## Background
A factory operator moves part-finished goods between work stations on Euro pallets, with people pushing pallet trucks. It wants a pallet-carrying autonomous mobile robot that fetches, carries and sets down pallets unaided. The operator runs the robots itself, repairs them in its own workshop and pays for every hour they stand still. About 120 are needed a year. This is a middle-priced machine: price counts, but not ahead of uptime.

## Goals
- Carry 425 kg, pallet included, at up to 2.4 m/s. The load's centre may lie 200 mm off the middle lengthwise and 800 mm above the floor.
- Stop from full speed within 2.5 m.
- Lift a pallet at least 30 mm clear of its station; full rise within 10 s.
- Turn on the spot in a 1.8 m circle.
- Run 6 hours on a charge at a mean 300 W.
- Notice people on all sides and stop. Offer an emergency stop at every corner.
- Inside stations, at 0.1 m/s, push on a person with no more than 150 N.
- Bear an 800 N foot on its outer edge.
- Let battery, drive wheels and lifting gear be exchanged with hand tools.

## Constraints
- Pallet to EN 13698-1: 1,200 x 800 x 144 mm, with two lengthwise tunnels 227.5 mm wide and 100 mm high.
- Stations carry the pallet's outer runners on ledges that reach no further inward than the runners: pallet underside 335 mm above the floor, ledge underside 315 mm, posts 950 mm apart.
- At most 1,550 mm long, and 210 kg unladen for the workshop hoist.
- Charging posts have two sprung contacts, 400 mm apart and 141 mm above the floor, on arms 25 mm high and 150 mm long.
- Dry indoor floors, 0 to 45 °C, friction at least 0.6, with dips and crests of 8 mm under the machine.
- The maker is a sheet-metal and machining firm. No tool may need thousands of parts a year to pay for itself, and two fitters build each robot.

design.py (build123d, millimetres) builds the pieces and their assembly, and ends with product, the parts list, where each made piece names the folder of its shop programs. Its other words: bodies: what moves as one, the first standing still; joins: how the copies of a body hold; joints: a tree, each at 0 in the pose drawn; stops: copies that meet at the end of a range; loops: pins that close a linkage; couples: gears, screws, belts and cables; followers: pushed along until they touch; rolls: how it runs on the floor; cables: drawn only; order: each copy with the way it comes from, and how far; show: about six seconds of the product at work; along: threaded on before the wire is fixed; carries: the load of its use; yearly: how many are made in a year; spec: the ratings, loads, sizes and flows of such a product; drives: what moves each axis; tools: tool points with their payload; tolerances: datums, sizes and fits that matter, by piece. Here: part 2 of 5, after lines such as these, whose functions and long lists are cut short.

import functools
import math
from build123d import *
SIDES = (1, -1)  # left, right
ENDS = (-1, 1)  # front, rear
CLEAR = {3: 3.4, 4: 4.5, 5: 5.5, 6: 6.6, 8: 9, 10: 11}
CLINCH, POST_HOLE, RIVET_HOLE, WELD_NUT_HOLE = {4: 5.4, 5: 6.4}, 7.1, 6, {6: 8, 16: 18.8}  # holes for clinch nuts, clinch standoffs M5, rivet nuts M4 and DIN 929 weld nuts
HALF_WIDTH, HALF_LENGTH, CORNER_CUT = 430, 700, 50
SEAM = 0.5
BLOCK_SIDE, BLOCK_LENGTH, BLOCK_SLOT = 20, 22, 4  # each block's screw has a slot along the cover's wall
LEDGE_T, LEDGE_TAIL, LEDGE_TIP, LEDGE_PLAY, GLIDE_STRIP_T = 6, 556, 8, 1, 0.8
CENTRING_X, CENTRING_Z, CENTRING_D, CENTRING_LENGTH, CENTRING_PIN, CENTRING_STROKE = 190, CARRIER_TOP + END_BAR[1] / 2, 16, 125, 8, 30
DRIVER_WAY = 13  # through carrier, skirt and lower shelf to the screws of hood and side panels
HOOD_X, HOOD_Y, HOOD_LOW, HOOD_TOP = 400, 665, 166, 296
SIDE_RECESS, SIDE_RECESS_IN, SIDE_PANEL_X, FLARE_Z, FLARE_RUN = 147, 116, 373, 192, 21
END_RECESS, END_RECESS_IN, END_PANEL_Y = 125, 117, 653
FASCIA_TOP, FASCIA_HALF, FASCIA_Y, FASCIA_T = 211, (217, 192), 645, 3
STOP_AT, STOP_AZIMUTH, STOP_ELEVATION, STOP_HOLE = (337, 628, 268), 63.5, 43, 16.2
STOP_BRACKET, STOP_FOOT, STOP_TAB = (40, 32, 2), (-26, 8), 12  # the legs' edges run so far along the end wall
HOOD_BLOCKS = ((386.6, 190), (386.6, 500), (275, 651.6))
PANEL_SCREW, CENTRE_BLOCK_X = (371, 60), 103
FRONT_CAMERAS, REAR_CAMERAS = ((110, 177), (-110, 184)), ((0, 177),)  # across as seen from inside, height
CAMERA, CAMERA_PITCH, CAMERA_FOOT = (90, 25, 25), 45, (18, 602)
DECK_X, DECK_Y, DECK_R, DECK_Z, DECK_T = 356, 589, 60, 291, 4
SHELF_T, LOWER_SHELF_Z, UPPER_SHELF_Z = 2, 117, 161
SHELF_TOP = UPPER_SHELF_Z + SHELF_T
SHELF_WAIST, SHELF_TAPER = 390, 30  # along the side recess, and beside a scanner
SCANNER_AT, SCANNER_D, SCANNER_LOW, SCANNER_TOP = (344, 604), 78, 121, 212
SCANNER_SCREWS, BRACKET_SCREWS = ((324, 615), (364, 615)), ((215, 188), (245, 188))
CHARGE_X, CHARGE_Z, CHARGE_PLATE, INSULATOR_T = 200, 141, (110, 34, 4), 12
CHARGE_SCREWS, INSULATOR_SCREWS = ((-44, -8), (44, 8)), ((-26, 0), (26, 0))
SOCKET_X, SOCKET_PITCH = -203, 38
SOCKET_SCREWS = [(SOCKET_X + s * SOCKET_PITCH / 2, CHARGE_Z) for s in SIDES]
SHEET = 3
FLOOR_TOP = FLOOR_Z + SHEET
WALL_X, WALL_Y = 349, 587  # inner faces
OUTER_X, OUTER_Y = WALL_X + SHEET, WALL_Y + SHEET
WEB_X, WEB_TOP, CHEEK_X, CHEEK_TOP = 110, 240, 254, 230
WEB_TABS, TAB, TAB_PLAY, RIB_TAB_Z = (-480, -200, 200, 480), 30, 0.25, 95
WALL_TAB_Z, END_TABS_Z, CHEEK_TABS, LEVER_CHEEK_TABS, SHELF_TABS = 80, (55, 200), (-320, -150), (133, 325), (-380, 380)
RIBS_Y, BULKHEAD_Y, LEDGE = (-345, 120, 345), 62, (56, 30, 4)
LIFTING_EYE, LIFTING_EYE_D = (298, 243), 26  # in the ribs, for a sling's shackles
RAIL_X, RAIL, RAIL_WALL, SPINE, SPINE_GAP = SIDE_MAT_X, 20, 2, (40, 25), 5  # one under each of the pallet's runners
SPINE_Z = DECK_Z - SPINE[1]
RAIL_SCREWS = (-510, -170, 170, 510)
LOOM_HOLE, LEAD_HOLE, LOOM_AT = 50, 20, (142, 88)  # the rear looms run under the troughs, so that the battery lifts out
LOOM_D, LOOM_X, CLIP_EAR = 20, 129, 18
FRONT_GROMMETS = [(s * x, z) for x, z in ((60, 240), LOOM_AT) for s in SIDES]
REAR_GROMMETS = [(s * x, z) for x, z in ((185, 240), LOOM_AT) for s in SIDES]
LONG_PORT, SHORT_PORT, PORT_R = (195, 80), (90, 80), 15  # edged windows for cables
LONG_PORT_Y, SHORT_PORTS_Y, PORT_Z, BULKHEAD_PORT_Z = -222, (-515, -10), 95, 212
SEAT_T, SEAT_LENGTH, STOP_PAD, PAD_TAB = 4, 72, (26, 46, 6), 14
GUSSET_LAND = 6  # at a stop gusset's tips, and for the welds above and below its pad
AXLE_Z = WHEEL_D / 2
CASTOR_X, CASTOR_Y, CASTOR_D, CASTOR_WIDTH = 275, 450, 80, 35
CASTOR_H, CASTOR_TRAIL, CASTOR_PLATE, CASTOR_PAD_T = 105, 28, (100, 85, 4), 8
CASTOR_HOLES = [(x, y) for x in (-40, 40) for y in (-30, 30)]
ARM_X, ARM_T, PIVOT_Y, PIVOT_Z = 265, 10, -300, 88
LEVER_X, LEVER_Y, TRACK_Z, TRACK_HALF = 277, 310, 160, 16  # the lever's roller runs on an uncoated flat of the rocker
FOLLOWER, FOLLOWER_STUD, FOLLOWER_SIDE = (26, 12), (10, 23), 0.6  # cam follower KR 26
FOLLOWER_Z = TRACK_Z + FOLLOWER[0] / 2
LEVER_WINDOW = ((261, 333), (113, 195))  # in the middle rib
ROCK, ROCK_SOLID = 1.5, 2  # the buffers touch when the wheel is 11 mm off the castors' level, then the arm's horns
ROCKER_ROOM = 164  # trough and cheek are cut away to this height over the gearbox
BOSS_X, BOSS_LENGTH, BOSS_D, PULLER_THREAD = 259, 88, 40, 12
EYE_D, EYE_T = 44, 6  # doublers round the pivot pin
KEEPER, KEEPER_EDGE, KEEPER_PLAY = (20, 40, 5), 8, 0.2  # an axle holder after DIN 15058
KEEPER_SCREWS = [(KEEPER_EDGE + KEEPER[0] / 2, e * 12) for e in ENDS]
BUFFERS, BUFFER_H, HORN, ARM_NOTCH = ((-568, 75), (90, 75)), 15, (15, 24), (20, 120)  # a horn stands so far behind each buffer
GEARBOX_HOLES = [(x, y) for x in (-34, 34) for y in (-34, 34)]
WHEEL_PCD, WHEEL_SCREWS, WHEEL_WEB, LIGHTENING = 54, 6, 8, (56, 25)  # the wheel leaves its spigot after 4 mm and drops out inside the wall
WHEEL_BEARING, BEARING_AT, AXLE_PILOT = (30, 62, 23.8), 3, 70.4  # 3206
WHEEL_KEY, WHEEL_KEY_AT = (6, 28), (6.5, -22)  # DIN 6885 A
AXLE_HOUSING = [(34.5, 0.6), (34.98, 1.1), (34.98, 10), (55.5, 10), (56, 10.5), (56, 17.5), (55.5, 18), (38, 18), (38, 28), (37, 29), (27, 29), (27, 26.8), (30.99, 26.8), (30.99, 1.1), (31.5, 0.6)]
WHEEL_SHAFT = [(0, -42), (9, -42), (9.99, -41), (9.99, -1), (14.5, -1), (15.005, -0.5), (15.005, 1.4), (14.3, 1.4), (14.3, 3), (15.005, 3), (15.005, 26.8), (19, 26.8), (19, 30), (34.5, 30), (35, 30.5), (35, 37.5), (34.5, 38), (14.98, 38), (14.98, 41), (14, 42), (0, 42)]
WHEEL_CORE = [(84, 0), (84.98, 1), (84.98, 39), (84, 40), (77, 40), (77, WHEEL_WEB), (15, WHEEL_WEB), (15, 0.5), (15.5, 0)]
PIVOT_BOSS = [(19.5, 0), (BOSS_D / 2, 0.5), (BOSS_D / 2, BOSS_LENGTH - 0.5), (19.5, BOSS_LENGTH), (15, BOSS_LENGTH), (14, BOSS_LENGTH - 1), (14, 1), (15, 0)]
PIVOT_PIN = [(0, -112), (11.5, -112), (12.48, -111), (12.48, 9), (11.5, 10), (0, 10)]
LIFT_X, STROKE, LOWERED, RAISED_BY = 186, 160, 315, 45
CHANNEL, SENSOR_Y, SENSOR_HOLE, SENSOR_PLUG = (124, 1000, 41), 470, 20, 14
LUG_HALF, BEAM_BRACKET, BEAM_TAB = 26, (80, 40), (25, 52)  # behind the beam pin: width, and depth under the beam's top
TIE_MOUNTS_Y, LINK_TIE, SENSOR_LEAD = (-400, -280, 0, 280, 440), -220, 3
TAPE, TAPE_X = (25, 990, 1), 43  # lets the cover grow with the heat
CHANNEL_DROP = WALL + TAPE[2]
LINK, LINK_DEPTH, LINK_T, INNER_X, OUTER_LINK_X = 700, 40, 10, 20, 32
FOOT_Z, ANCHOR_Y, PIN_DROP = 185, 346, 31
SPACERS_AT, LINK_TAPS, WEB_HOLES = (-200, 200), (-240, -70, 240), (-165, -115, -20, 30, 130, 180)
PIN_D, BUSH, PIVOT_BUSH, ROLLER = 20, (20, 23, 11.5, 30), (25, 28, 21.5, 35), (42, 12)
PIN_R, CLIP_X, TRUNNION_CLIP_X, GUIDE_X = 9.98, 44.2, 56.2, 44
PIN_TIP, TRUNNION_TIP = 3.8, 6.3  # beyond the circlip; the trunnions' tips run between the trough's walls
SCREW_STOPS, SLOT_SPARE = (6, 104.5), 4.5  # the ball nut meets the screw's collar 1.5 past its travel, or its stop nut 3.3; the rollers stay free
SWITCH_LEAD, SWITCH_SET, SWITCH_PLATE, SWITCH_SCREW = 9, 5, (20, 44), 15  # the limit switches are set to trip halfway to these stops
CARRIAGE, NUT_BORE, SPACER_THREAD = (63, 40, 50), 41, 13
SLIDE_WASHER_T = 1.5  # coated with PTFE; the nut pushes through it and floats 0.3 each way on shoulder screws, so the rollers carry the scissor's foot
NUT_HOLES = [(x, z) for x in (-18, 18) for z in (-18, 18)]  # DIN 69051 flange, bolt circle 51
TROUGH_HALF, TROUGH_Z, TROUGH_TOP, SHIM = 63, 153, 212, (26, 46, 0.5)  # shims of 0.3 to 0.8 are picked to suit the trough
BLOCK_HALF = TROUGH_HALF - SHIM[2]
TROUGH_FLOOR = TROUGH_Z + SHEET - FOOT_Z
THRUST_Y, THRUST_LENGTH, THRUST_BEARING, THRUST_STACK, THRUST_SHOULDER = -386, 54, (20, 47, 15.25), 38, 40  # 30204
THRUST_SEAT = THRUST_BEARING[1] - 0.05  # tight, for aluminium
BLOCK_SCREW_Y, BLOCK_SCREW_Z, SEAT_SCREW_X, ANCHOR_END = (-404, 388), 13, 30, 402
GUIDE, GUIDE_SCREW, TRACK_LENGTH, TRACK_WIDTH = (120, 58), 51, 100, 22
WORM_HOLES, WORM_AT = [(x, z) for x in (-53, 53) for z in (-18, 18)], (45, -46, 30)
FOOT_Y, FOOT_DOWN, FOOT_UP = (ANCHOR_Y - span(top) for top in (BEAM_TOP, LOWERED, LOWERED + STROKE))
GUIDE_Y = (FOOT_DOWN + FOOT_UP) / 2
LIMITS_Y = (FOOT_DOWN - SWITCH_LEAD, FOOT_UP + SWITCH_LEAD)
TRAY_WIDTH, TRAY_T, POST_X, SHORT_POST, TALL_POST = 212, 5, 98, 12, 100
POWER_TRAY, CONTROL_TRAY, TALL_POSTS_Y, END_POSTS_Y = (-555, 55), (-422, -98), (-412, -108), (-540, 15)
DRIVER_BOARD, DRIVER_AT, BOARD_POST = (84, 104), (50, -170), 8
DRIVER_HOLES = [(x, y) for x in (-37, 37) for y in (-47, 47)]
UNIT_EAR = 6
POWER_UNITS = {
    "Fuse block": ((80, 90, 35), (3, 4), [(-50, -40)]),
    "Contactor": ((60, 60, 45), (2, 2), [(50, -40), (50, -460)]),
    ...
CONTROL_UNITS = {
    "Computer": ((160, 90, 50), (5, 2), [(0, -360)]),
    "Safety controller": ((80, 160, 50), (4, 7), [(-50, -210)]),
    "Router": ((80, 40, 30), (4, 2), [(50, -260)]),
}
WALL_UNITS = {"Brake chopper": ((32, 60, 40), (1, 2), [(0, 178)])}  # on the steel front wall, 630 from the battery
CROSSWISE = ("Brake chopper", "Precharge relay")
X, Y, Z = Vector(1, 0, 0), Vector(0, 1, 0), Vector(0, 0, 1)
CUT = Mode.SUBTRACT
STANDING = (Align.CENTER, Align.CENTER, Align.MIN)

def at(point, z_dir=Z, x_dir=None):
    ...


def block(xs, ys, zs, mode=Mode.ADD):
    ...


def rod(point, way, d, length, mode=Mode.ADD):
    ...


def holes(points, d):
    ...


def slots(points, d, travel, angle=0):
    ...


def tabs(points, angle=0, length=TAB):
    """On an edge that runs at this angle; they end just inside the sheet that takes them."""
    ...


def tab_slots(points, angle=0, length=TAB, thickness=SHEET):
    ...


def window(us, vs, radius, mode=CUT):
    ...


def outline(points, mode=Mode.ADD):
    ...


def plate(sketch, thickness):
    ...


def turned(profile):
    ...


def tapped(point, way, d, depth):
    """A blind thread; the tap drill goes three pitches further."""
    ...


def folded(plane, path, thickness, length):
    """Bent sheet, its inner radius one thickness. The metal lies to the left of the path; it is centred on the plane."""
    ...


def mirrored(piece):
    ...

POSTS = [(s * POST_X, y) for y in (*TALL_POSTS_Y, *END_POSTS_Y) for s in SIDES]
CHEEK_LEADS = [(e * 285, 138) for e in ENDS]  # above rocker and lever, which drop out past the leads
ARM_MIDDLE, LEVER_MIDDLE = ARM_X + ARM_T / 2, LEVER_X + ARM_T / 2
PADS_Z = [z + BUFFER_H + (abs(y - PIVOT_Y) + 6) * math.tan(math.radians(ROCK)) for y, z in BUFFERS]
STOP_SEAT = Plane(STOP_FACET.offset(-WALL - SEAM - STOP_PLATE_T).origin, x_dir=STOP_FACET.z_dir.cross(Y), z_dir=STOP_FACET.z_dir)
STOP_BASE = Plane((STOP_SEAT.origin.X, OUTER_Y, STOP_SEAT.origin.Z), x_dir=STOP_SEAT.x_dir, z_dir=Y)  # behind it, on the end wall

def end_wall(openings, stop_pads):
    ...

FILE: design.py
def make_front_wall():
    return end_wall([(FRONT_GROMMETS, LOOM_HOLE), ([(s * CHARGE_X, CHARGE_Z) for s in SIDES], 26), ([(s * CHARGE_X + x, CHARGE_Z + z) for s in SIDES for x, z in INSULATOR_SCREWS], CLEAR[4]),
                     (unit_screws(WALL_UNITS), 4)], True)


def make_rear_wall():
    return end_wall([(REAR_GROMMETS, LOOM_HOLE), ([(SOCKET_X, CHARGE_Z)], 24), (SOCKET_SCREWS, CLINCH[4])], False)


def make_bulkhead():
    with BuildSketch() as flat:
        outline([(-WEB_X, FLOOR_TOP), (WEB_X, FLOOR_TOP), (WEB_X, WEB_TOP), (94, DECK_Z - 25), (94, DECK_Z), (-94, DECK_Z), (-94, DECK_Z - 25), (-WEB_X, WEB_TOP)])
        window((-80, 80), (60, 140), 20)
        window((-SPINE[0] / 2 - SEAM, SPINE[0] / 2 + SEAM), (SPINE_Z, DECK_Z), 0)
        with Locations((0, BULKHEAD_PORT_Z)):
            RectangleRounded(*SHORT_PORT, PORT_R, mode=CUT)
    return plate(flat, SHEET)


def rib_outline():
    """Its slope clears the beam cover down to the lift's lower hard stop."""
    inner = WEB_X + SHEET
    outline([(inner, FLOOR_TOP), (WALL_X, FLOOR_TOP), (WALL_X, DECK_Z - RAIL), (LIFTING_EYE[0] - 8, DECK_Z - RAIL), (CHEEK_X - 1, CHEEK_TOP), (CHEEK_X - 1, TROUGH_Z), (inner, TROUGH_Z)])
    tabs([(inner, RIB_TAB_Z), (WALL_X, WALL_TAB_Z)], 90)
    holes([LIFTING_EYE], LIFTING_EYE_D)


def rib_bridge(middle):
    """Over a rocker or a lever."""
    window((middle - ARM_NOTCH[0] / 2, middle + ARM_NOTCH[0] / 2), (0, ARM_NOTCH[1]), 4)
    window((295, 333), (150, 210), 12)


def make_rocker_rib():
    with BuildSketch() as flat:
        rib_outline()
        rib_bridge(ARM_MIDDLE)
        window((135, 225), (55, 120), 15)
    return plate(flat, SHEET)


def make_rib():
    with BuildSketch() as flat:
        rib_outline()
        window(*LEVER_WINDOW, 5)
        holes([LOOM_AT], LOOM_HOLE)
        tab_slots([(ARM_MIDDLE, PADS_Z[1] + STOP_PAD[2] / 2)], 0, PAD_TAB, STOP_PAD[2])
        for xs in ((188, 242), (285, 332)):
            window(xs, (52, 92), 12)
    return plate(flat, SHEET)


def make_lever_rib():
    with BuildSketch() as flat:
        rib_outline()
        rib_bridge(LEVER_MIDDLE)
        holes([LOOM_AT], LOOM_HOLE)
        window((188, 235), (55, 120), 15)
    return plate(flat, SHEET)


def make_pivot_cheek():
    with BuildSketch() as flat:
        window((RIBS_Y[0] + SHEET / 2, RIBS_Y[1] - SHEET / 2), (FLOOR_TOP, CHEEK_TOP), 0, Mode.ADD)
        tabs([(y, FLOOR_TOP) for y in CHEEK_TABS])
        window((-62, 62), (0, ROCKER_ROOM), 12)
        holes(CHEEK_LEADS[:1], LEAD_HOLE)  # for a bumper switch's lead
        for ys, zs in (((-235, -90), (140, 205)), ((-235, -90), (55, 120)), ((-325, -255), (168, 205))):
            window(ys, zs, 15)
        holes([(PIVOT_Y, PIVOT_Z)], PIVOT_BUSH[0])
    return plate(flat, SHEET)


def make_lever_cheek():
    front, rear, (y, z) = RIBS_Y[1] + SHEET / 2, RIBS_Y[2] - SHEET / 2, CHEEK_LEADS[1]
    with BuildSketch() as flat:
        outline([(front, FLOOR_TOP), (rear, FLOOR_TOP), (rear, z + LEAD_HOLE), (y - LEAD_HOLE, z + LEAD_HOLE), (front, PIVOT_Z)])
        tabs([(y, FLOOR_TOP) for y in LEVER_CHEEK_TABS], length=PAD_TAB)
        holes(CHEEK_LEADS[1:], LEAD_HOLE)
        window((165, 260), (53, 93), 15)
        holes([(LEVER_Y, PIVOT_Z)], PIVOT_BUSH[0])
    return plate(flat, SHEET)


def make_pivot_eye():
    with BuildSketch() as flat:
        Circle(EYE_D / 2)
        holes([(0, 0)], PIVOT_BUSH[0])
    return plate(flat, EYE_T)


def make_keeper_pad():
    with BuildSketch() as flat:
        window((-EYE_D / 2, KEEPER_EDGE + KEEPER[0] + 2), (-EYE_D / 2, EYE_D / 2), 6, Mode.ADD)
        holes([(0, 0)], PIVOT_BUSH[0])
        holes(KEEPER_SCREWS, 5)
    return plate(flat, EYE_T)


def make_stop_pad():
    with BuildSketch() as flat:
        RectangleRounded(*STOP_PAD[:2], 2, align=(Align.CENTER, Align.MAX))
        tabs([(0, 0)], length=PAD_TAB)
    return plate(flat, STOP_PAD[2])


def make_stop_gusset():
    """Beside a front stop pad; it takes the rocker's push to the floor plate and both shelves."""
    reach, low, high = STOP_PAD[1] - WALL_Y, PADS_Z[0] - GUSSET_LAND, PADS_Z[0] + STOP_PAD[2] + GUSSET_LAND
    with BuildSketch() as flat:
        outline([(-WALL_Y, FLOOR_TOP), (GUSSET_LAND - WALL_Y, FLOOR_TOP), (reach, low), (reach, high), (GUSSET_LAND - WALL_Y, SHELF_TOP), (-WALL_Y, SHELF_TOP)])
        tabs([(-WALL_Y, END_TABS_Z[0])], 90)
    return plate(flat, SHEET)


def make_stop_bracket():
    """A channel whose legs take a blow on the stop button to the end wall."""
    width, length, t = STOP_BRACKET
    (low, high), middle, knee = STOP_FOOT, sum(STOP_FOOT) / 2, -4 * t
    foot = [(high, 0), *[(middle + k * STOP_TAB / 2, n * (0.5 - SHEET)) for k, n in ((1, 0), (1, 1), (-1, 1), (-1, 0))], (low, 0)]
    edge = [STOP_SEAT.to_local_coords(STOP_BASE.from_local_coords((0, *point))) for point in foot]
    with BuildPart() as bracket:
        add(folded(Plane.XZ, [(width / 2, knee), (width / 2, 0), (-width / 2, 0), (-width / 2, knee)], t, length))
        with BuildSketch(Plane.YZ.offset(-width / 2), Plane.YZ.offset(width / 2 - t)):
            outline([(-length / 2, knee), (length / 2, knee), *[(p.Y, p.Z) for p in edge]])
        extrude(amount=t)
        rod((0, 0, 0), -Z, STOP_HOLE, t, CUT)
    return bracket.part


def make_trough_seat():
    start, half = RIBS_Y[2] + SHEET / 2, LIFT_X - WEB_X - SHEET
    with BuildSketch() as flat:
        Rectangle(2 * half, SEAT_LENGTH, align=(Align.CENTER, Align.MIN))
        tabs([(-half, SEAT_LENGTH / 2)], 90)
        holes([(s * SEAT_SCREW_X, abs(y) - start) for s in SIDES for y in BLOCK_SCREW_Y], 10)  # ISO 273 coarse, under large washers
        holes([(s * (GUIDE_X + ROLLER[1] / 2), GUIDE_SCREW - GUIDE_Y - start) for s in SIDES], 14)  # room for the guides' screw heads
    return plate(flat, SEAT_T)


def deck_tube(width, height, half_length):
    with BuildPart() as rail:
        with BuildSketch(Plane.XZ):
            RectangleRounded(width, height, 2 * RAIL_WALL)
            offset(amount=-RAIL_WALL, mode=CUT)
        extrude(amount=half_length, both=True)
        with Locations(*[(0, y, height / 2) for y in RAIL_SCREWS]):
            CounterSinkHole(RIVET_HOLE / 2, RIVET_HOLE / 2 + 0.5, 2 * RAIL_WALL, 90)
    return rail.part


def make_deck_rail():
    return deck_tube(RAIL, RAIL, WALL_Y)


def make_deck_spine():
    """Lies on the ledges and the bulkhead, and comes off with the deck."""
    return deck_tube(*SPINE, WALL_Y - SPINE_GAP)


def shelf(notch, hole, nuts, taper):
    """An L along the rear end and the right side; turned round, it serves the front and the left."""
    x1, y1, x_end, y_end = HOOD_X - 1, HOOD_Y - 1, SCANNER_AT[0] - 48, SCANNER_AT[1] - 48
    waist = [(-x1, SIDE_RECESS), (-SHELF_WAIST, SIDE_RECESS - 11), (-SHELF_WAIST, 11 - SIDE_RECESS), (-x1, -SIDE_RECESS)]
    tip = [(-x1, taper - y_end), (taper - x1, -y_end)] if taper else [(-x1, -y_end)]
    with BuildSketch() as flat:
        outline([(x_end, OUTER_Y), (x_end, y1), (notch + 8, y1), (notch, END_PANEL_Y - 3), (-notch, END_PANEL_Y - 3), (-notch - 8, y1), (CORNER_CUT - x1, y1), (-x1, y1 - CORNER_CUT),
                 *waist, *tip, (-OUTER_X, -y_end), (-OUTER_X, OUTER_Y)])
        fillet([v for v in flat.vertices() if v.Y > OUTER_Y + 1 or v.X < -OUTER_X - 1], 8)
        tabs([(-OUTER_X, y) for y in SHELF_TABS], 90)
        slots([(-x, e * y) for x, y in (*HOOD_BLOCKS[:2], PANEL_SCREW) for e in ENDS], hole, BLOCK_SLOT, 90)
        slots([(s * HOOD_BLOCKS[2][0], HOOD_BLOCKS[2][1]) for s in SIDES], hole, BLOCK_SLOT)
        if nuts:
            holes(nuts, CLINCH[4])
    return plate(flat, SHELF_T)


def make_lower_shelf():
    return shelf(END_RECESS_IN, DRIVER_WAY, [], 0)


def make_upper_shelf():
    return shelf(FASCIA_HALF[0] - 8, CLEAR[5], [(x + s * CAMERA_FOOT[0], CAMERA_FOOT[1]) for x, _ in FRONT_CAMERAS + REAR_CAMERAS for s in SIDES], SHELF_TAPER)


def make_scanner_bracket():
    x0, x1, top = BRACKET_SCREWS[0][0] - 12, BRACKET_SCREWS[1][0] + 15, SCANNER_TOP + SHEET
    with BuildPart() as bracket:
        add(folded(Plane.YZ.offset((x0 + x1) / 2), [(OUTER_Y + 42, top), (OUTER_Y, top), (OUTER_Y, top - 38)], SHEET, x1 - x0))
        with BuildSketch(Plane.XY.offset(SCANNER_TOP)):
            window((x1 - 20, SCANNER_SCREWS[1][0] + 9), (OUTER_Y + 10, OUTER_Y + 42), 8, Mode.ADD)
            holes(SCANNER_SCREWS, CLEAR[4])
        extrude(amount=SHEET)
        for x, z in BRACKET_SCREWS:
            rod((x, OUTER_Y, z), Y, CLEAR[4], SHEET, CUT)
    return bracket.part


CAMERA_BACK = FASCIA_Y - 1 - CAMERA[2]


def make_camera_bracket():
    low, high = (z for _, z in FRONT_CAMERAS)
    with BuildPart() as bracket:
        add(folded(Plane.YZ, [(OUTER_Y + 5, SHELF_TOP), (CAMERA_BACK, SHELF_TOP), (CAMERA_BACK, high + 9)], SHELF_T, 62))
        with BuildSketch(Plane.XZ.offset(-CAMERA_BACK)):
            with Locations(*[(s * CAMERA_PITCH / 2, (low + high) / 2) for s in SIDES]):
                SlotCenterToCenter(high - low, CLEAR[3], rotation=90)
        extrude(amount=SHELF_T, mode=CUT)
        for s in SIDES:
            rod((s * CAMERA_FOOT[0], CAMERA_FOOT[1], SHELF_TOP), Z, CLEAR[4], SHELF_T, CUT)
    return bracket.part


def make_charge_plate():
    with BuildPart() as piece:
        with BuildSketch():
            RectangleRounded(*CHARGE_PLATE[:2], 2)
            holes([(0, 0)], 6)
        extrude(amount=CHARGE_PLATE[2])
        with Locations(*[(*p, CHARGE_PLATE[2]) for p in CHARGE_SCREWS]):
            CounterSinkHole(CLEAR[4] / 2, 4.5, counter_sink_angle=90)
    return piece.part


def make_charge_insulator():
    with BuildSketch() as flat:
        RectangleRounded(CHARGE_PLATE[0] + 6, CHARGE_PLATE[1] + 2, 3)
        holes([(0, 0)], 14)
        holes(CHARGE_SCREWS + INSULATOR_SCREWS, 4)
    return plate(flat, INSULATOR_T)


def unit_place(name, x, y, z=0):
    return Pos(x, y, z) * Rot(0, 0, 90 * (name in CROSSWISE))


def unit_screws(units):
    ears = [unit_place(name, *place) * Pos(0, e * (size[1] / 2 + UNIT_EAR)) for name, (size, _, places) in units.items() for place in places for e in ENDS]
    return [(ear.position.X, ear.position.Y) for ear in ears]


def tray(ys, posts, units, small_taps):
    with BuildSketch() as flat:
        window((-TRAY_WIDTH / 2, TRAY_WIDTH / 2), ys, 5, Mode.ADD)
        holes(posts, CLEAR[5])
        holes(unit_screws(units), 4)
        if small_taps:
            holes(small_taps, 3)
    return plate(flat, TRAY_T)


BOARD_POSTS = [(DRIVER_AT[0] + x, DRIVER_AT[1] + y) for x, y in DRIVER_HOLES]


def make_power_tray():
    return tray(POWER_TRAY, POSTS, POWER_UNITS, [])


def make_control_tray():
    return tray(CONTROL_TRAY, POSTS[:4], CONTROL_UNITS, BOARD_POSTS)


# ---------------------------------------------------------------- rocker and wheel

def make_rocker_arm():
    (front_y, front_z), (rear_y, rear_z) = BUFFERS
    (near, far), seat, rise = HORN, CASTOR_H + CASTOR_PAD_T, math.tan(math.radians(ROCK_SOLID))
    front_horn, rear_horn = PADS_Z[0] - (PIVOT_Y - front_y - near) * rise, PADS_Z[1] - (rear_y + far - PIVOT_Y) * rise
    tail = [(rear_y + far, 52), (rear_y + far, rear_horn), (rear_y + near, rear_horn), (rear_y + near, rear_z), (rear_y - 20, rear_z), (58, 95), (48, 148), (TRACK_HALF, TRACK_Z), (-TRACK_HALF, TRACK_Z)]
    nose = [(-65 - CASTOR_Y, seat + 24), (front_y + 33, front_horn), (front_y + near, front_horn), (front_y + near, front_z), (front_y - 14, front_z), (front_y - 14, front_z - 19),
            (front_y + 38, front_z - 19), (-48 - CASTOR_Y, seat)]
    with BuildSketch() as flat:
        outline([*tail, (-48, 148), (PIVOT_Y, 122), (RIBS_Y[0] + 10, 110), (RIBS_Y[0] - 15, 110), (62 - CASTOR_Y, seat + 32), (25 - CASTOR_Y, seat + 32),
                 *nose, (52 - CASTOR_Y, seat), (68 - CASTOR_Y, 72), (PIVOT_Y, 52)])
        fillet(flat.vertices(), 3)
        holes([(0, AXLE_Z)], AXLE_PILOT)
        holes([(y, AXLE_Z + z) for y, z in GEARBOX_HOLES], CLEAR[8])
        holes([(PIVOT_Y, PIVOT_Z)], BOSS_D + 0.3)
    with BuildPart() as arm:
        add(plate(flat, ARM_T))
        for y, z in BUFFERS:
            tapped((y, z, ARM_T / 2), -Y, 5, 12)
    return arm.part


def make_castor_lever():
    seat, eye = CASTOR_H + CASTOR_PAD_T, FOLLOWER[0] / 2
    nose = [(LEVER_Y - 30, 60), (RIBS_Y[1], 126), (eye, TRACK_Z), (-eye, TRACK_Z), (-eye, FOLLOWER_Z + eye), (eye, FOLLOWER_Z + eye)]
    tail = [(RIBS_Y[2] - 5, 110), (RIBS_Y[2] + 10, 110), (CASTOR_Y - 75, seat + 32), (CASTOR_Y - 25, seat + 32), (CASTOR_Y + 46, seat + 10), (CASTOR_Y + 46, seat), (CASTOR_Y - 52, seat), (CASTOR_Y - 68, 72)]
    with BuildSketch() as flat:
        outline([*nose, *tail, (LEVER_Y, 55)])
        fillet(flat.vertices(), 3)
        holes([(0, FOLLOWER_Z)], FOLLOWER_STUD[0])
        holes([(LEVER_Y, PIVOT_Z)], BOSS_D + 0.3)
    return plate(flat, ARM_T)


def make_pivot_boss():
    return turned(PIVOT_BOSS)


def make_castor_pad():
    with BuildSketch() as flat:
        RectangleRounded(CASTOR_PLATE[0] + 4, CASTOR_PLATE[1], 8)
        holes(CASTOR_HOLES, 8)
    return plate(flat, CASTOR_PAD_T)


def make_pivot_pin():
    with BuildPart() as pin:
        add(turned(PIVOT_PIN))
        block((KEEPER_EDGE - KEEPER_PLAY / 2, BOSS_D), (-BOSS_D, BOSS_D), (0, KEEPER[2] + KEEPER_PLAY), CUT)
        tapped((0, 0, PIVOT_PIN[-1][1]), -Z, 8, PULLER_THREAD)  # for a puller
    return pin.part


def make_keeper_plate():
    with BuildSketch() as flat:
        window((KEEPER_EDGE, KEEPER_EDGE + KEEPER[0]), (-KEEPER[1] / 2, KEEPER[1] / 2), 3, Mode.ADD)
        holes(KEEPER_SCREWS, CLEAR[5])
    return plate(flat, KEEPER[2])


def make_axle_housing():
    with BuildPart() as housing:
        add(turned(AXLE_HOUSING))
        with Locations(*GEARBOX_HOLES):
            Hole(CLEAR[8] / 2)
    return housing.part


def make_key(size):
    """DIN 6885 A, along z, its back on x = 0."""
    with BuildPart() as key:
        with BuildSketch(Plane.YZ):
            SlotOverall(size[1], size[0], rotation=90)
        extrude(amount=size[0])
    return key.part


def make_wheel_shaft():
    with BuildPart() as shaft:
        add(turned(WHEEL_SHAFT))
        with PolarLocations(WHEEL_PCD / 2, WHEEL_SCREWS):
            Hole(4)
        add(Pos(WHEEL_KEY_AT[0], 0, WHEEL_KEY_AT[1]) * make_key(WHEEL_KEY), mode=CUT)
    return shaft.part


def make_wheel_core():
    with BuildPart() as core:
        add(turned(WHEEL_CORE))
        with PolarLocations(WHEEL_PCD / 2, WHEEL_SCREWS):
            Hole(CLEAR[8] / 2)
        with PolarLocations(LIGHTENING[0], WHEEL_SCREWS, 30):
            Hole(LIGHTENING[1] / 2)
    return core.part


# ---------------------------------------------------------------- lift

def make_scissor_link():
    with BuildSketch() as flat:
        SlotCenterToCenter(LINK, LINK_DEPTH)
        holes([(-LINK / 2, 0), (0, 0), (LINK / 2, 0)], BUSH[1])
        holes([(s, 0) for s in SPACERS_AT], CLEAR[8])
        with GridLocations(580, 0, 2, 1):  # lightened where the moment is small
            SlotOverall(62, 16, mode=CUT)
    with BuildPart() as link:
        add(plate(flat, LINK_T))
        for s in LINK_TAPS:
            tapped((s, LINK_DEPTH / 2, LINK_T / 2), -Y, 4, 8)
    return link.part


def spacer_profile(half):
    return [(0, -half), (8.5, -half), (9, 0.5 - half), (9, half - 0.5), (8.5, half), (0, half)]


def link_spacer(half):
    with BuildPart() as spacer:
        add(turned(spacer_profile(half)))
        for e in ENDS:
            tapped((0, 0, e * half), -e * Z, 8, SPACER_THREAD)
    return spacer.part


def make_inner_spacer():
    return link_spacer(INNER_X)


def make_outer_spacer():
    return link_spacer(OUTER_LINK_X)


def make_link_web():
    with BuildSketch() as flat:
        RectangleRounded(540, 2 * (INNER_X + LINK_T), 4)
        holes([(s, 0) for s in WEB_HOLES], 30)
        holes([(s, k * (INNER_X + LINK_T / 2)) for s in LINK_TAPS for k in SIDES], CLEAR[4])
    return plate(flat, SHELF_T)


def pin_end(clip, tip=PIN_TIP):
    """A DIN 471 groove and a lead-in."""
    return [(PIN_R, clip), (9.5, clip), (9.5, clip + 1.3), (PIN_R, clip + 1.3), (PIN_R, clip + tip - 0.8), (9.2, clip + tip), (0, clip + tip)]


LIFT_PIN = [(r, -z) for r, z in pin_end(CLIP_X)[::-1]] + pin_end(CLIP_X)


def make_lift_pin():
    return turned(LIFT_PIN)


def make_beam_channel():
    width, length, depth = CHANNEL
    with BuildPart() as channel:
        add(folded(Plane.XZ, [(width / 2, -depth), (width / 2, 0), (-width / 2, 0), (-width / 2, -depth)], SHEET, length))
        with BuildSketch():
            with GridLocations(0, 2 * SENSOR_Y, 1, 2):
                Circle(9)
            with GridLocations(0, 350, 1, 2):
                SlotOverall(170, 60, rotation=90)
        extrude(amount=-SHEET, mode=CUT)
        for k, d in zip(SIDES, (PIN_D + 0.6, 8)):  # ways for the beam pin and for a drift
            rod((0, ANCHOR_Y, CHANNEL_DROP - PIN_DROP), k * X, d, width, CUT)
    return channel.part


def make_beam_lug():
    with BuildSketch() as flat:
        Circle(18)
        outline([(-18, 0), (18, 0), (LUG_HALF, PIN_DROP - CHANNEL_DROP - SHEET), (-LUG_HALF, PIN_DROP - CHANNEL_DROP - SHEET)])
        holes([(0, 0)], PIN_D)
    return plate(flat, LINK_T)


def make_beam_bracket():
    """Braces the two lugs; the beam's top is y = 0."""
    with BuildSketch() as flat:
        for width, depth in (BEAM_BRACKET, BEAM_TAB):
            window((-width / 2, width / 2), (-depth, -CHANNEL_DROP - SHEET), 2, Mode.ADD)
        slots([(0, -BEAM_BRACKET[1] - SHEET / 2)], SHEET, 6)
    return plate(flat, SHEET)


def make_roller_track():
    top, low = ROLLER[0] / 2 + SHEET, -ROLLER[0] / 2 - SHEET - 0.6
    return folded(Plane.XZ, [(0, low), (TRACK_WIDTH, low), (TRACK_WIDTH, top), (0, top)], SHEET, TRACK_LENGTH)


@functools.cache
def make_left_trough():
    half, low, top, front = TROUGH_HALF + SHEET, TROUGH_Z - FOOT_Z, TROUGH_TOP - FOOT_Z, THRUST_Y - THRUST_LENGTH + 2
    room = (-55, 55)  # for the wheel's gearbox
    with BuildPart() as trough:
        add(folded(Plane.XZ.offset(-(front + ANCHOR_END) / 2), [(-half, top), (-half, low), (half, low), (half, top)], SHEET, ANCHOR_END - front))
        with BuildSketch(Plane.YZ):
            with Locations(*[(y, k * BLOCK_SCREW_Z) for y in BLOCK_SCREW_Y for k in SIDES]):
                SlotCenterToCenter(1.5, 10.5, rotation=90)
        extrude(amount=half, both=True, mode=CUT)
        with BuildSketch(Plane.YZ):
            with Locations(*[(y, 0) for y in LIMITS_Y]):
                SlotCenterToCenter(SWITCH_SET, CLEAR[8])
                with GridLocations(0, 2 * SWITCH_SCREW, 1, 2):
                    Circle(2)
        extrude(amount=-half, mode=CUT)
        with BuildSketch(Plane.YZ):
            window(room, (2 * low, ROCKER_ROOM - FOOT_Z), 4, Mode.ADD)  # the walls carry the screw's pull, in its line
        extrude(amount=half, mode=CUT)
        with BuildSketch(Plane.XY.offset(low)):
            with Locations(*[(k * SEAT_SCREW_X, y) for y in BLOCK_SCREW_Y for k in SIDES]):
                Circle(CLEAR[8] / 2)
            with Locations(*[(k * (GUIDE_X + ROLLER[1] / 2), GUIDE_Y + e * GUIDE_SCREW) for k in SIDES for e in ENDS]):
                Circle(CLEAR[6] / 2)
            for ys in ((-235, -80), room, (80, 190), (215, 325)):
                window((-42, 42), ys, 25, Mode.ADD)
        extrude(amount=SHEET, mode=CUT)
    return trough.part


def make_right_trough():
    return mirrored(make_left_trough())


def make_block_shim():
    with BuildSketch() as flat:
        RectangleRounded(*SHIM[:2], 3)
        holes([(0, k * BLOCK_SCREW_Z) for k in SIDES], CLEAR[10])
    return plate(flat, SHIM[2])


def make_switch_plate():
    with BuildSketch() as flat:
        RectangleRounded(*SWITCH_PLATE, 3)
        holes([(0, 0)], 8)
        slots([(0, k * SWITCH_SCREW) for k in SIDES], CLEAR[4], SWITCH_SET)
    return plate(flat, SHEET)


def trough_fixings(y):
    """Threads for the trough's wall screws and the frame's screws, and room for the trough's bends."""
    for k in SIDES:
        for z in (-BLOCK_SCREW_Z, BLOCK_SCREW_Z):
            tapped((k * BLOCK_HALF, y, z), -k * X, 10, 19)
        tapped((k * SEAT_SCREW_X, y, TROUGH_FLOOR), Z, 8, 18)
        with Locations(Location((k * BLOCK_HALF, y, TROUGH_FLOOR), (0, 45, 0))):
            Box(3 * math.sqrt(2), 200, 3 * math.sqrt(2), mode=CUT)


def anchor_outline():
    ear, bridge, end = OUTER_LINK_X + ROLLER[1], 28, ANCHOR_END - ANCHOR_Y
    half = [(OUTER_LINK_X, bridge), (OUTER_LINK_X, -20), (ear, -20), (ear, bridge), (BLOCK_HALF, bridge), (BLOCK_HALF, end)]
    with BuildSketch() as plan:
        outline(half + [(-x, y) for x, y in half[::-1]])
        fillet([v for v in plan.vertices() if abs(v.Y - bridge) < 1 and abs(v.X) < BLOCK_HALF - 1], 8)
    return plan.sketch

def make_anchor_block():
    with BuildPart() as anchor:
        extrude(Pos(0, 0, TROUGH_FLOOR) * anchor_outline(), amount=54, dir=Z)
        rod((-TROUGH_HALF, 0, 0), X, PIN_D, 2 * TROUGH_HALF, CUT)
        trough_fixings(BLOCK_SCREW_Y[1] - ANCHOR_Y)
    return anchor.part


def make_thrust_block():
    seat, width = THRUST_SEAT, THRUST_BEARING[2]
    with BuildPart() as piece:
        block((-BLOCK_HALF, BLOCK_HALF), (-THRUST_LENGTH, 0), (TROUGH_FLOOR, -TROUGH_FLOOR))
        r, far = seat / 2, THRUST_STACK - width
        bore = turned([(0, 0), (r + 0.6, 0), (r, 0.6), (r, width), (THRUST_SHOULDER / 2, width), (THRUST_SHOULDER / 2, far), (r, far), (r, THRUST_LENGTH - 0.6), (r + 0.6, THRUST_LENGTH), (0, THRUST_LENGTH)])
        add(at((0, 0, 0), -Y) * bore, mode=CUT)
        trough_fixings(BLOCK_SCREW_Y[0] - THRUST_Y)
        for x, z in WORM_HOLES:
            tapped((x, -THRUST_LENGTH, z), Y, 6, 14)
    return piece.part


def make_nut_carriage():
    with BuildPart() as carriage:
        Box(*CARRIAGE)
        for k in SIDES:
            add(at((0, 0, 0), k * X) * turned([(0, 30), (PIN_R, 30), *pin_end(TRUNNION_CLIP_X, TRUNNION_TIP)]))
        rod((0, -CARRIAGE[1] / 2, 0), Y, NUT_BORE, CARRIAGE[1], CUT)
        for x, z in NUT_HOLES:
            tapped((x, -CARRIAGE[1] / 2, z), Y, 5, 12)
    return carriage.part


def make_slide_washer():
    with BuildSketch() as flat:
        RectangleRounded(CARRIAGE[0] - 1, CARRIAGE[2], 5)
        holes([(0, 0)], NUT_BORE)
        holes(NUT_HOLES, SHOULDER_SCREW_D + 0.3)
    return plate(flat, SLIDE_WASHER_T)


def guide_slot():
    with BuildSketch() as slot:
        with Locations((0, 0.1)):
            SlotOverall(FOOT_UP - FOOT_DOWN + ROLLER[0] + 2 * SLOT_SPARE, ROLLER[0] + 0.2)
    return slot.sketch


def make_roller_guide():
    with BuildPart() as guide:
        with BuildSketch() as flat:
            Rectangle(*GUIDE)
            fillet(flat.vertices().group_by(Axis.Y)[-1], 3)
            add(guide_slot(), mode=CUT)
        extrude(amount=ROLLER[1])
        for e in ENDS:
            tapped((e * GUIDE_SCREW, TROUGH_FLOOR, ROLLER[1] / 2), Y, 6, 11)
    return guide.part


# ---------------------------------------------------------------- standard parts

def socket_screw(d, length, head, key):
    tip = min(0.12 * d, 0.6)
    with BuildPart() as screw:
        add(turned([(0, -length), (d / 2 - tip, -length), (d / 2, tip - length), *head, (0, head[-1][1])]))
        with BuildSketch(Plane.XY.offset(head[-1][1])):
            RegularPolygon(key / 2, 6, major_radius=False)
        extrude(amount=-0.4 * d, mode=CUT)
    return screw.part


@functools.cache
def make_cap_screw(d, length):  # ISO 4762
    r, key = {3: (2.75, 2.5), 4: (3.5, 3), 5: (4.25, 4), 6: (5, 5), 8: (6.5, 6)}[d]
    return socket_screw(d, length, [(d / 2, 0), (r, 0), (r, 0.9 * d), (0.9 * r, d)], key)


@functools.cache
def make_button_screw(d, length):  # ISO 7380
    r, key = {4: (3.8, 2.5), 5: (4.75, 3), 6: (5.25, 4), 10: (8.75, 6)}[d]
    return socket_screw(d, length, [(d / 2, 0), (r, 0), (r, 0.08 * d), (0.85 * r, 0.3 * d), (0.5 * r, 0.55 * d)], key)


@functools.cache
def make_sunk_screw(d, length):  # ISO 10642
    return socket_screw(d, length, [(d / 2, -0.62 * d), (1.12 * d, 0)], 2.5)


SHOULDER_SCREW_D = 6  # shoulder diameter, h8
SHOULDER_SCREW_L = 12  # shoulder length, +0.25 / 0
SHOULDER_SCREW_M = 5  # thread, major diameter
SHOULDER_SCREW_PITCH = 0.8  # thread pitch
SHOULDER_SCREW_B = 9.5  # thread length below the shoulder, neck included
SHOULDER_SCREW_NECK = 3.86  # neck diameter between thread and shoulder
SHOULDER_SCREW_NECKW = 2.4  # neck length, without thread
SHOULDER_SCREW_RELIEF = 2  # grinding relief under the head, where the shoulder doesn't guide
SHOULDER_SCREW_HEAD = 10  # head diameter
SHOULDER_SCREW_K = 4.5  # head height
SHOULDER_SCREW_HEX = 3  # hexagon socket, across flats
SHOULDER_SCREW_SOCKET = 2.4  # socket depth


def make_shoulder_screw_screw():
    down = (Align.CENTER, Align.CENTER, Align.MAX)
    with BuildPart() as screw:
        with Locations((0, 0, SHOULDER_SCREW_L + SHOULDER_SCREW_K)):
            Cylinder(SHOULDER_SCREW_HEAD / 2, SHOULDER_SCREW_K, align=down)
        chamfer(screw.edges().group_by(Axis.Z)[-1], 0.04 * SHOULDER_SCREW_HEAD)
        with BuildSketch(Plane.XY.offset(SHOULDER_SCREW_L + SHOULDER_SCREW_K)):
            RegularPolygon(SHOULDER_SCREW_HEX / 2, 6, major_radius=False)
        extrude(amount=-SHOULDER_SCREW_SOCKET, mode=Mode.SUBTRACT)
        with Locations((0, 0, SHOULDER_SCREW_L)):
            Cylinder(0.47 * SHOULDER_SCREW_D, SHOULDER_SCREW_RELIEF, align=down)
        with Locations((0, 0, SHOULDER_SCREW_L - SHOULDER_SCREW_RELIEF)):
            Cylinder(SHOULDER_SCREW_D / 2, SHOULDER_SCREW_L - SHOULDER_SCREW_RELIEF, align=down)  # the ground shoulder
        chamfer(screw.edges().group_by(Axis.Z)[0], 0.03 * SHOULDER_SCREW_D)
        Cylinder(SHOULDER_SCREW_NECK / 2, SHOULDER_SCREW_NECKW, align=down)
        with Locations((0, 0, -SHOULDER_SCREW_NECKW)):
            Cylinder(SHOULDER_SCREW_M / 2, SHOULDER_SCREW_B - SHOULDER_SCREW_NECKW, align=down)  # the thread, at its major diameter
        chamfer(screw.edges().group_by(Axis.Z)[0], 0.6 * SHOULDER_SCREW_PITCH)
    return screw.part


def make_tapping_screw():
    return turned([(0, -9.5), (0.3, -9.5), (1.45, -7.2), (1.45, 0), (2.75, 0), (2.75, 1.4), (1.8, 2.4), (0, 2.4)])


def ring(bore, outside, z0, z1):
    return turned([(bore / 2, z0), (outside / 2, z0), (outside / 2, z1), (bore / 2, z1)])


def make_clinch_nut(d):
    shank, body = CLINCH[d] / 2, {4: 3.95, 5: 4.35}[d]
    return turned([(d / 2, -0.9), (shank, -0.9), (shank, 0), (body, 0), (body, 2), (d / 2, 2)])


WELD_NUT = {6: (11, 5), 16: (24, 13)}  # DIN 929: across flats, height


def make_weld_nut(d):
    with BuildPart() as nut:
        with BuildSketch():
            RegularPolygon(WELD_NUT[d][0] / 2, 6, major_radius=False)
        extrude(amount=WELD_NUT[d][1])
        rod((0, 0, 0), -Z, WELD_NUT_HOLE[d] - 0.1, 0.9)
        Hole(d / 2)
    return nut.part


WASHER_T = {6: 1.6, 8: 2, 10: 2}


def make_large_washer(d):  # ISO 7093
    return ring(d + 0.4, 3 * d, 0, WASHER_T[d])


def make_centring_plunger():  # its spring and the pin's stop collar are left out
    r, bore, floor = CENTRING_D / 2, CENTRING_PIN / 2 + 0.03, -2 * CENTRING_STROKE
    with BuildPart() as body:
        add(turned([(0, -CENTRING_LENGTH), (r - 1, -CENTRING_LENGTH), (r, 1 - CENTRING_LENGTH), (r, -1), (r - 1, 0), (bore, 0), (bore, floor), (0, floor)]))
        with BuildSketch(Plane.XY.offset(-CENTRING_LENGTH)):
            RegularPolygon(4, 6, major_radius=False)
        extrude(amount=6, mode=CUT)
    return body.part


def make_centring_pin():
    r = CENTRING_PIN / 2
    return turned([(0, -CENTRING_STROKE), (r, -CENTRING_STROKE), (r, CENTRING_STROKE - 1), (r - 1, CENTRING_STROKE), (0, CENTRING_STROKE)])


def make_glide_strip(length):
    with BuildPart() as strip:
        block((-LEDGE_T / 2, LEDGE_T / 2), (-length, 0), (0, GLIDE_STRIP_T))
    return strip.part


def make_follower_stud():  # its needles are left out
    r, length, back = FOLLOWER_STUD[0] / 2 - 0.005, FOLLOWER_STUD[1], -FOLLOWER[1] - 2 * FOLLOWER_SIDE
    with BuildPart() as stud:
        add(turned([(0, back), (9, back), (9, back + 2), (7, back + 2), (7, -2), (9, -2), (9, 0), (r, 0), (r, length - 0.6), (r - 0.6, length), (0, length)]))
        with BuildSketch(Plane.XY.offset(back)):
            RegularPolygon(2.5, 6, major_radius=False)
        extrude(amount=4, mode=CUT)
    return stud.part


def make_follower_roller():  # without its crown
    r, w = FOLLOWER[0] / 2, FOLLOWER[1] / 2
    half = [(7.03, w - 1.5), (9.1, w - 1.5), (9.1, w), (r - 0.3, w), (r, w - 0.3)]
    return turned(half + [(a, -b) for a, b in half[::-1]])


def make_rivet_nut():  # without the collar that folds out behind the wall
    r = RIVET_HOLE / 2
    return turned([(2, -9), (r - 0.4, -9), (r, -8.6), (r, -0.5), (r + 0.5, 0), (2.35, 0), (2.35, -4.5), (2, -4.5)])


def standoff_sizes(d, length):
    """Stud length and thread depth."""
    return (10 if d == 5 else 6), min(length - 2, 12)


def make_standoff(d, length):
    stud, deep = standoff_sizes(d, length)
    with BuildPart() as post:
        with BuildSketch():
            RegularPolygon(4 if d == 5 else 2.75, 6, major_radius=False)
        extrude(amount=length)
        rod((0, 0, 0), -Z, d, stud)
        rod((0, 0, length), -Z, d, deep, CUT)
    return post.part


def make_bush(size):
    bore, outside, length, flange = size
    return turned([(bore / 2, 1.5 - length), (outside / 2 - 0.3, 1.5 - length), (outside / 2, 2.1 - length), (outside / 2, 0), (flange / 2, 0), (flange / 2, 1.5), (bore / 2 + 0.6, 1.5), (bore / 2, 0.9)])


PIN_CLIP, SHAFT_CLIP = (1.2, 4, 2.6, 2, 4, 19, 3.6), (1.5, 5, 3.5, 2, 4, 28.6, 4.2)  # DIN 471, 20 and 30


def make_circlip(thickness, lug, width, eye, lug_width, groove, gap):
    inner, across = groove / 2, (gap + lug_width) / 2
    with BuildSketch() as flat:
        with Locations((0, 0.2 * width)):
            Circle(inner + 0.8 * width)
        with Locations(*[(s * across, -0.6 * inner) for s in SIDES]):
            Rectangle(lug_width, inner + lug, align=(Align.CENTER, Align.MAX))
        Circle(inner + lug, mode=Mode.INTERSECT)
        Circle(inner, mode=CUT)
        Rectangle(gap, inner + 2 * lug, align=(Align.CENTER, Align.MAX), mode=CUT)
        fillet(flat.vertices(), 0.15 * width)
        holes([(s * across, -math.sqrt((inner + lug - eye) ** 2 - across**2)) for s in SIDES], eye)
    return plate(flat, thickness)


TAPER_BORE = 20  # bore
TAPER_OD = 47  # outside diameter
TAPER_T = 15.25  # width in all, back to back
TAPER_B = 14  # width of the inner ring
TAPER_CW = 12  # width of the outer ring
TAPER_RI = 1  # inner ring: corner radius at the back, smallest
TAPER_RO = 1.0  # outer ring: corner radius at the back, smallest
TAPER_ROLLER = 6.3  # roller diameter, middle
TAPER_N = 14  # rollers
TAPER_ANGLE = 13.134  # outer raceway from the axis
TAPER_LEAN = 11.067  # roller axis from the shaft's axis
TAPER_APEX = -77.809  # height where the cones meet
TAPER_S = 87.262  # from there to the roller's middle


def make_taper_outer_ring():
    slope = math.tan(math.radians(TAPER_ANGLE))
    with BuildPart() as ring:
        Cylinder(TAPER_OD / 2, TAPER_CW, align=(Align.CENTER, Align.CENTER, Align.MIN))
        fillet(ring.edges().filter_by(GeomType.CIRCLE).sort_by(Axis.Z)[0], TAPER_RO)
        Cone(0.04 - TAPER_APEX * slope, 0.04 + (TAPER_CW - TAPER_APEX) * slope, TAPER_CW, align=(Align.CENTER, Align.CENTER, Align.MIN), mode=Mode.SUBTRACT)
    return ring.part


def make_taper_inner_ring():
    half = math.radians(TAPER_ANGLE - TAPER_LEAN)  # the roller's own taper
    slope = math.tan(math.radians(TAPER_LEAN) - half)
    long = 0.68 * TAPER_B
    low, high = TAPER_T - 0.87 * TAPER_B, TAPER_T - 0.19 * TAPER_B  # the raceway lies between two ribs
    r_low, r_high = (low - TAPER_APEX) * slope + 0.05, (high - TAPER_APEX) * slope + 0.05
    cage = (TAPER_BORE + TAPER_OD) / 4 + 0.2 * TAPER_ROLLER
    flare = 0.41 * TAPER_B * math.tan(math.radians(TAPER_LEAN))
    with BuildPart() as ring:
        with Locations((0, 0, (low + high) / 2)):
            Cone(cage - flare, cage + flare, 0.82 * TAPER_B)
            Cone(cage - flare - 0.12 * TAPER_ROLLER, cage + flare - 0.12 * TAPER_ROLLER, 0.82 * TAPER_B, mode=Mode.SUBTRACT)
        with Locations(*[Rot(0, 0, 360 * k / TAPER_N) * Pos(0, 0, TAPER_APEX) * Rot(0, TAPER_LEAN, 0) * Pos(0, 0, TAPER_S) for k in range(TAPER_N)]):
            Cone((TAPER_S - long / 2) * math.tan(half), (TAPER_S + long / 2) * math.tan(half), long)
        with BuildSketch(Plane.XZ):
            Polygon((TAPER_BORE / 2, TAPER_T - TAPER_B), (r_low + 0.12 * TAPER_ROLLER, TAPER_T - TAPER_B), (r_low + 0.12 * TAPER_ROLLER, low), (r_low, low), (r_high, high),
                    (r_high + 0.35 * TAPER_ROLLER, high), (r_high + 0.35 * TAPER_ROLLER, TAPER_T), (TAPER_BORE / 2, TAPER_T), align=None)
        revolve(axis=Axis.Z)
        fillet(ring.edges().filter_by(GeomType.CIRCLE).group_by(Axis.Z)[-1].sort_by(SortBy.RADIUS)[0], TAPER_RI)
    return ring.part


def make_lock_nut():
    with BuildPart() as nut:
        add(ring(20, 32, 0, 8))
        with PolarLocations(16, 4):
            Box(4, 4, 20, mode=CUT)
    return nut.part


NUT = {6: (10, 5.2), 8: (13, 4), 10: (16, 5), 12: (15, 3), 16: (19, 3), 18: (24, 3), 19: (22, 3), 22: (25, 3)}  # across flats, height
THIN_NUT_M16, FOLLOWER_NUT = (24, 8), (16, 9)


def make_nut(d, size=None):
    flats, height = size or NUT[d]
    with BuildSketch() as flat:
        RegularPolygon(flats / 2, 6, major_radius=False)
        holes([(0, 0)], d)
    return plate(flat, height)


def make_nylon_nut(d):  # ISO 7040
    with BuildPart() as nut:
        add(make_nut(d))
        add(ring(d, NUT[d][0] - 1, NUT[d][1], d + 1))
    return nut.part


def make_mount_foot():
    return turned([(3, 0), (9.7, 0), (9.7, 2), (4.7, 2), (4.7, 8), (0, 8), (0, 7), (3, 7)])


def make_mount_rubber():
    return turned([(4.7, 2), (10, 2), (10, 18), (0, 18), (0, 8), (4.7, 8)])


def make_mount_stud():
    return turned([(0, 18), (9.7, 18), (9.7, 20), (3, 20), (3, 37.3), (2.3, 38), (0, 38)])


def make_buffer_stud():
    return turned([(0, -10), (2.5, -10), (2.5, 0), (10, 0), (10, 2), (0, 2)])


def make_buffer_rubber():
    return turned([(0, 2), (10, 2), (10, BUFFER_H - 2), (8, BUFFER_H), (0, BUFFER_H)])


def make_foam_tape():
    with BuildPart() as tape:
        Box(*TAPE, align=STANDING)
    return tape.part


def make_grommet():
    r = LOOM_HOLE / 2
    return turned([(r - 2.5, -2), (r + 3, -2), (r + 3, 0), (r, 0), (r, SHEET), (r + 3, SHEET), (r + 3, SHEET + 2), (r - 2.5, SHEET + 2)])


RUBBER_GROMMET_HOLE = 20  # hole in the panel
RUBBER_GROMMET_T = 3  # panel thickness
RUBBER_GROMMET_BORE = 15  # bore, for the cable
RUBBER_GROMMET_OD = 25  # flange diameter
RUBBER_GROMMET_F = 2  # flange thickness, each side
RUBBER_GROMMET_H = 7  # height over all
RUBBER_GROMMET_SKIN = 0  # skin that closes the bore at the outer face, 0 if open


def make_rubber_grommet_grommet():
    with BuildPart() as grommet:
        with Locations((0, 0, RUBBER_GROMMET_F / 2), (0, 0, -RUBBER_GROMMET_T - RUBBER_GROMMET_F / 2)):
            Cylinder(RUBBER_GROMMET_OD / 2, RUBBER_GROMMET_F)
        fillet(grommet.edges(), 0.4 * RUBBER_GROMMET_F)
        with Locations((0, 0, -RUBBER_GROMMET_T / 2)):
            Cylinder(RUBBER_GROMMET_HOLE / 2, RUBBER_GROMMET_T)  # the groove that the panel sits in
        with Locations((0, 0, RUBBER_GROMMET_F - RUBBER_GROMMET_SKIN)):
            Cylinder(RUBBER_GROMMET_BORE / 2, RUBBER_GROMMET_H - RUBBER_GROMMET_SKIN, align=(Align.CENTER, Align.CENTER, Align.MAX), mode=Mode.SUBTRACT)
        rims = grommet.edges().filter_by(GeomType.CIRCLE).filter_by(lambda e: abs(e.radius - RUBBER_GROMMET_BORE / 2) < 0.01).sort_by(Axis.Z)
        fillet(rims[:1] if RUBBER_GROMMET_SKIN else rims, 0.2 * RUBBER_GROMMET_F)
    return grommet.part


def make_edging(size):
    with BuildPart() as strip:
        for z, high, lip in ((-1.5, 1.5, 3), (0, SHEET, 0), (SHEET, 1.5, 3)):
            with BuildSketch(Plane.XY.offset(z)):
                RectangleRounded(size[0] + 2 * lip, size[1] + 2 * lip, PORT_R + lip)
                RectangleRounded(size[0] - 4, size[1] - 4, PORT_R - 2, mode=CUT)
            extrude(amount=high)
    return strip.part


def make_tie_mount(lead_d):
    lead_z = SENSOR_PLUG - CHANNEL_DROP - SHEET
    with BuildPart() as mount:
        Box(19, 19, 2, align=STANDING)
        Box(9, 9, 5, align=STANDING)
        rod((0, -1.25, lead_z), Y, lead_d + 2.4, 2.5)
        rod((0, -5, lead_z), Y, lead_d + 0.4, 10, CUT)
    return mount.part


def make_loom_clip():
    """The bundle runs along y."""
    middle = LOOM_X - WEB_X - SHEET
    with BuildPart() as clip:
        block((-8, CLIP_EAR + 6), (-6, 6), (0, 3))
        block((-8, 8), (-6, 6), (0, middle - LOOM_D / 2 + 1))
        rod((0, -2.4, middle), Y, LOOM_D + 2.6, 4.8)
        rod((0, -6, middle), Y, LOOM_D, 12, CUT)
        rod((CLIP_EAR, 0, 0), Z, CLEAR[4], 3, CUT)
    return clip.part


def make_link_tie():
    """Round a link and the lead on its upper edge."""
    half, depth, top = LINK_T / 2, LINK_DEPTH / 2, LINK_DEPTH / 2 + SENSOR_LEAD + 0.4
    loop = [(-half, -depth), (half, -depth), (half, depth), (1.5, top), (-1.5, top), (-half, depth)]
    with BuildSketch() as flat:
        outline(loop)
        offset(amount=1.2)
        window((-3.2, 3.2), (-depth - 4.6, -depth), 0.8, Mode.ADD)
        outline(loop, CUT)
    return plate(flat, 3.6)


# ---------------------------------------------------------------- bought running gear and drives

def make_castor_plate():
    with BuildPart() as top:
        with BuildSketch():
            RectangleRounded(*CASTOR_PLATE[:2], 8)
            holes(CASTOR_HOLES, CLEAR[8])
        extrude(amount=-CASTOR_PLATE[2])
        add(turned([(0, -4), (32, -4), (34, -10), (10, -10), (10, -19.2), (14, -19.2), (14, -22), (0, -22)]))
    return top.part


CASTOR_AXLE = CASTOR_D / 2 - CASTOR_H


def make_castor_fork():
    with BuildPart() as fork:
        with BuildSketch(Plane.YZ):
            outline([(-24, -15), (30, -15), (CASTOR_TRAIL + 12, CASTOR_AXLE), (CASTOR_TRAIL - 9, CASTOR_AXLE - 8)])
            with Locations((CASTOR_TRAIL, CASTOR_AXLE)):
                Circle(12.5)
        extrude(amount=24, both=True)
        block((-20, 20), (-50, 60), (-19, -CASTOR_H), CUT)
        rod((0, 0, -19), Z, 70, 8.95)
        rod((0, 0, -19), Z, 20.1, 10, CUT)
        rod((-29, CASTOR_TRAIL, CASTOR_AXLE), X, 12, 58)
    return fork.part


def make_castor_wheel():
    r, w = CASTOR_D / 2, CASTOR_WIDTH / 2
    half = [(6.05, 19.8), (12, 19.8), (12, 12), (28, 12), (30, w), (r, w)]
    with BuildPart() as wheel:
        add(turned(half + [(a, -b) for a, b in half[::-1]]))
        fillet(wheel.edges().filter_by(GeomType.CIRCLE).group_by(SortBy.RADIUS)[-1], 5)
    return wheel.part
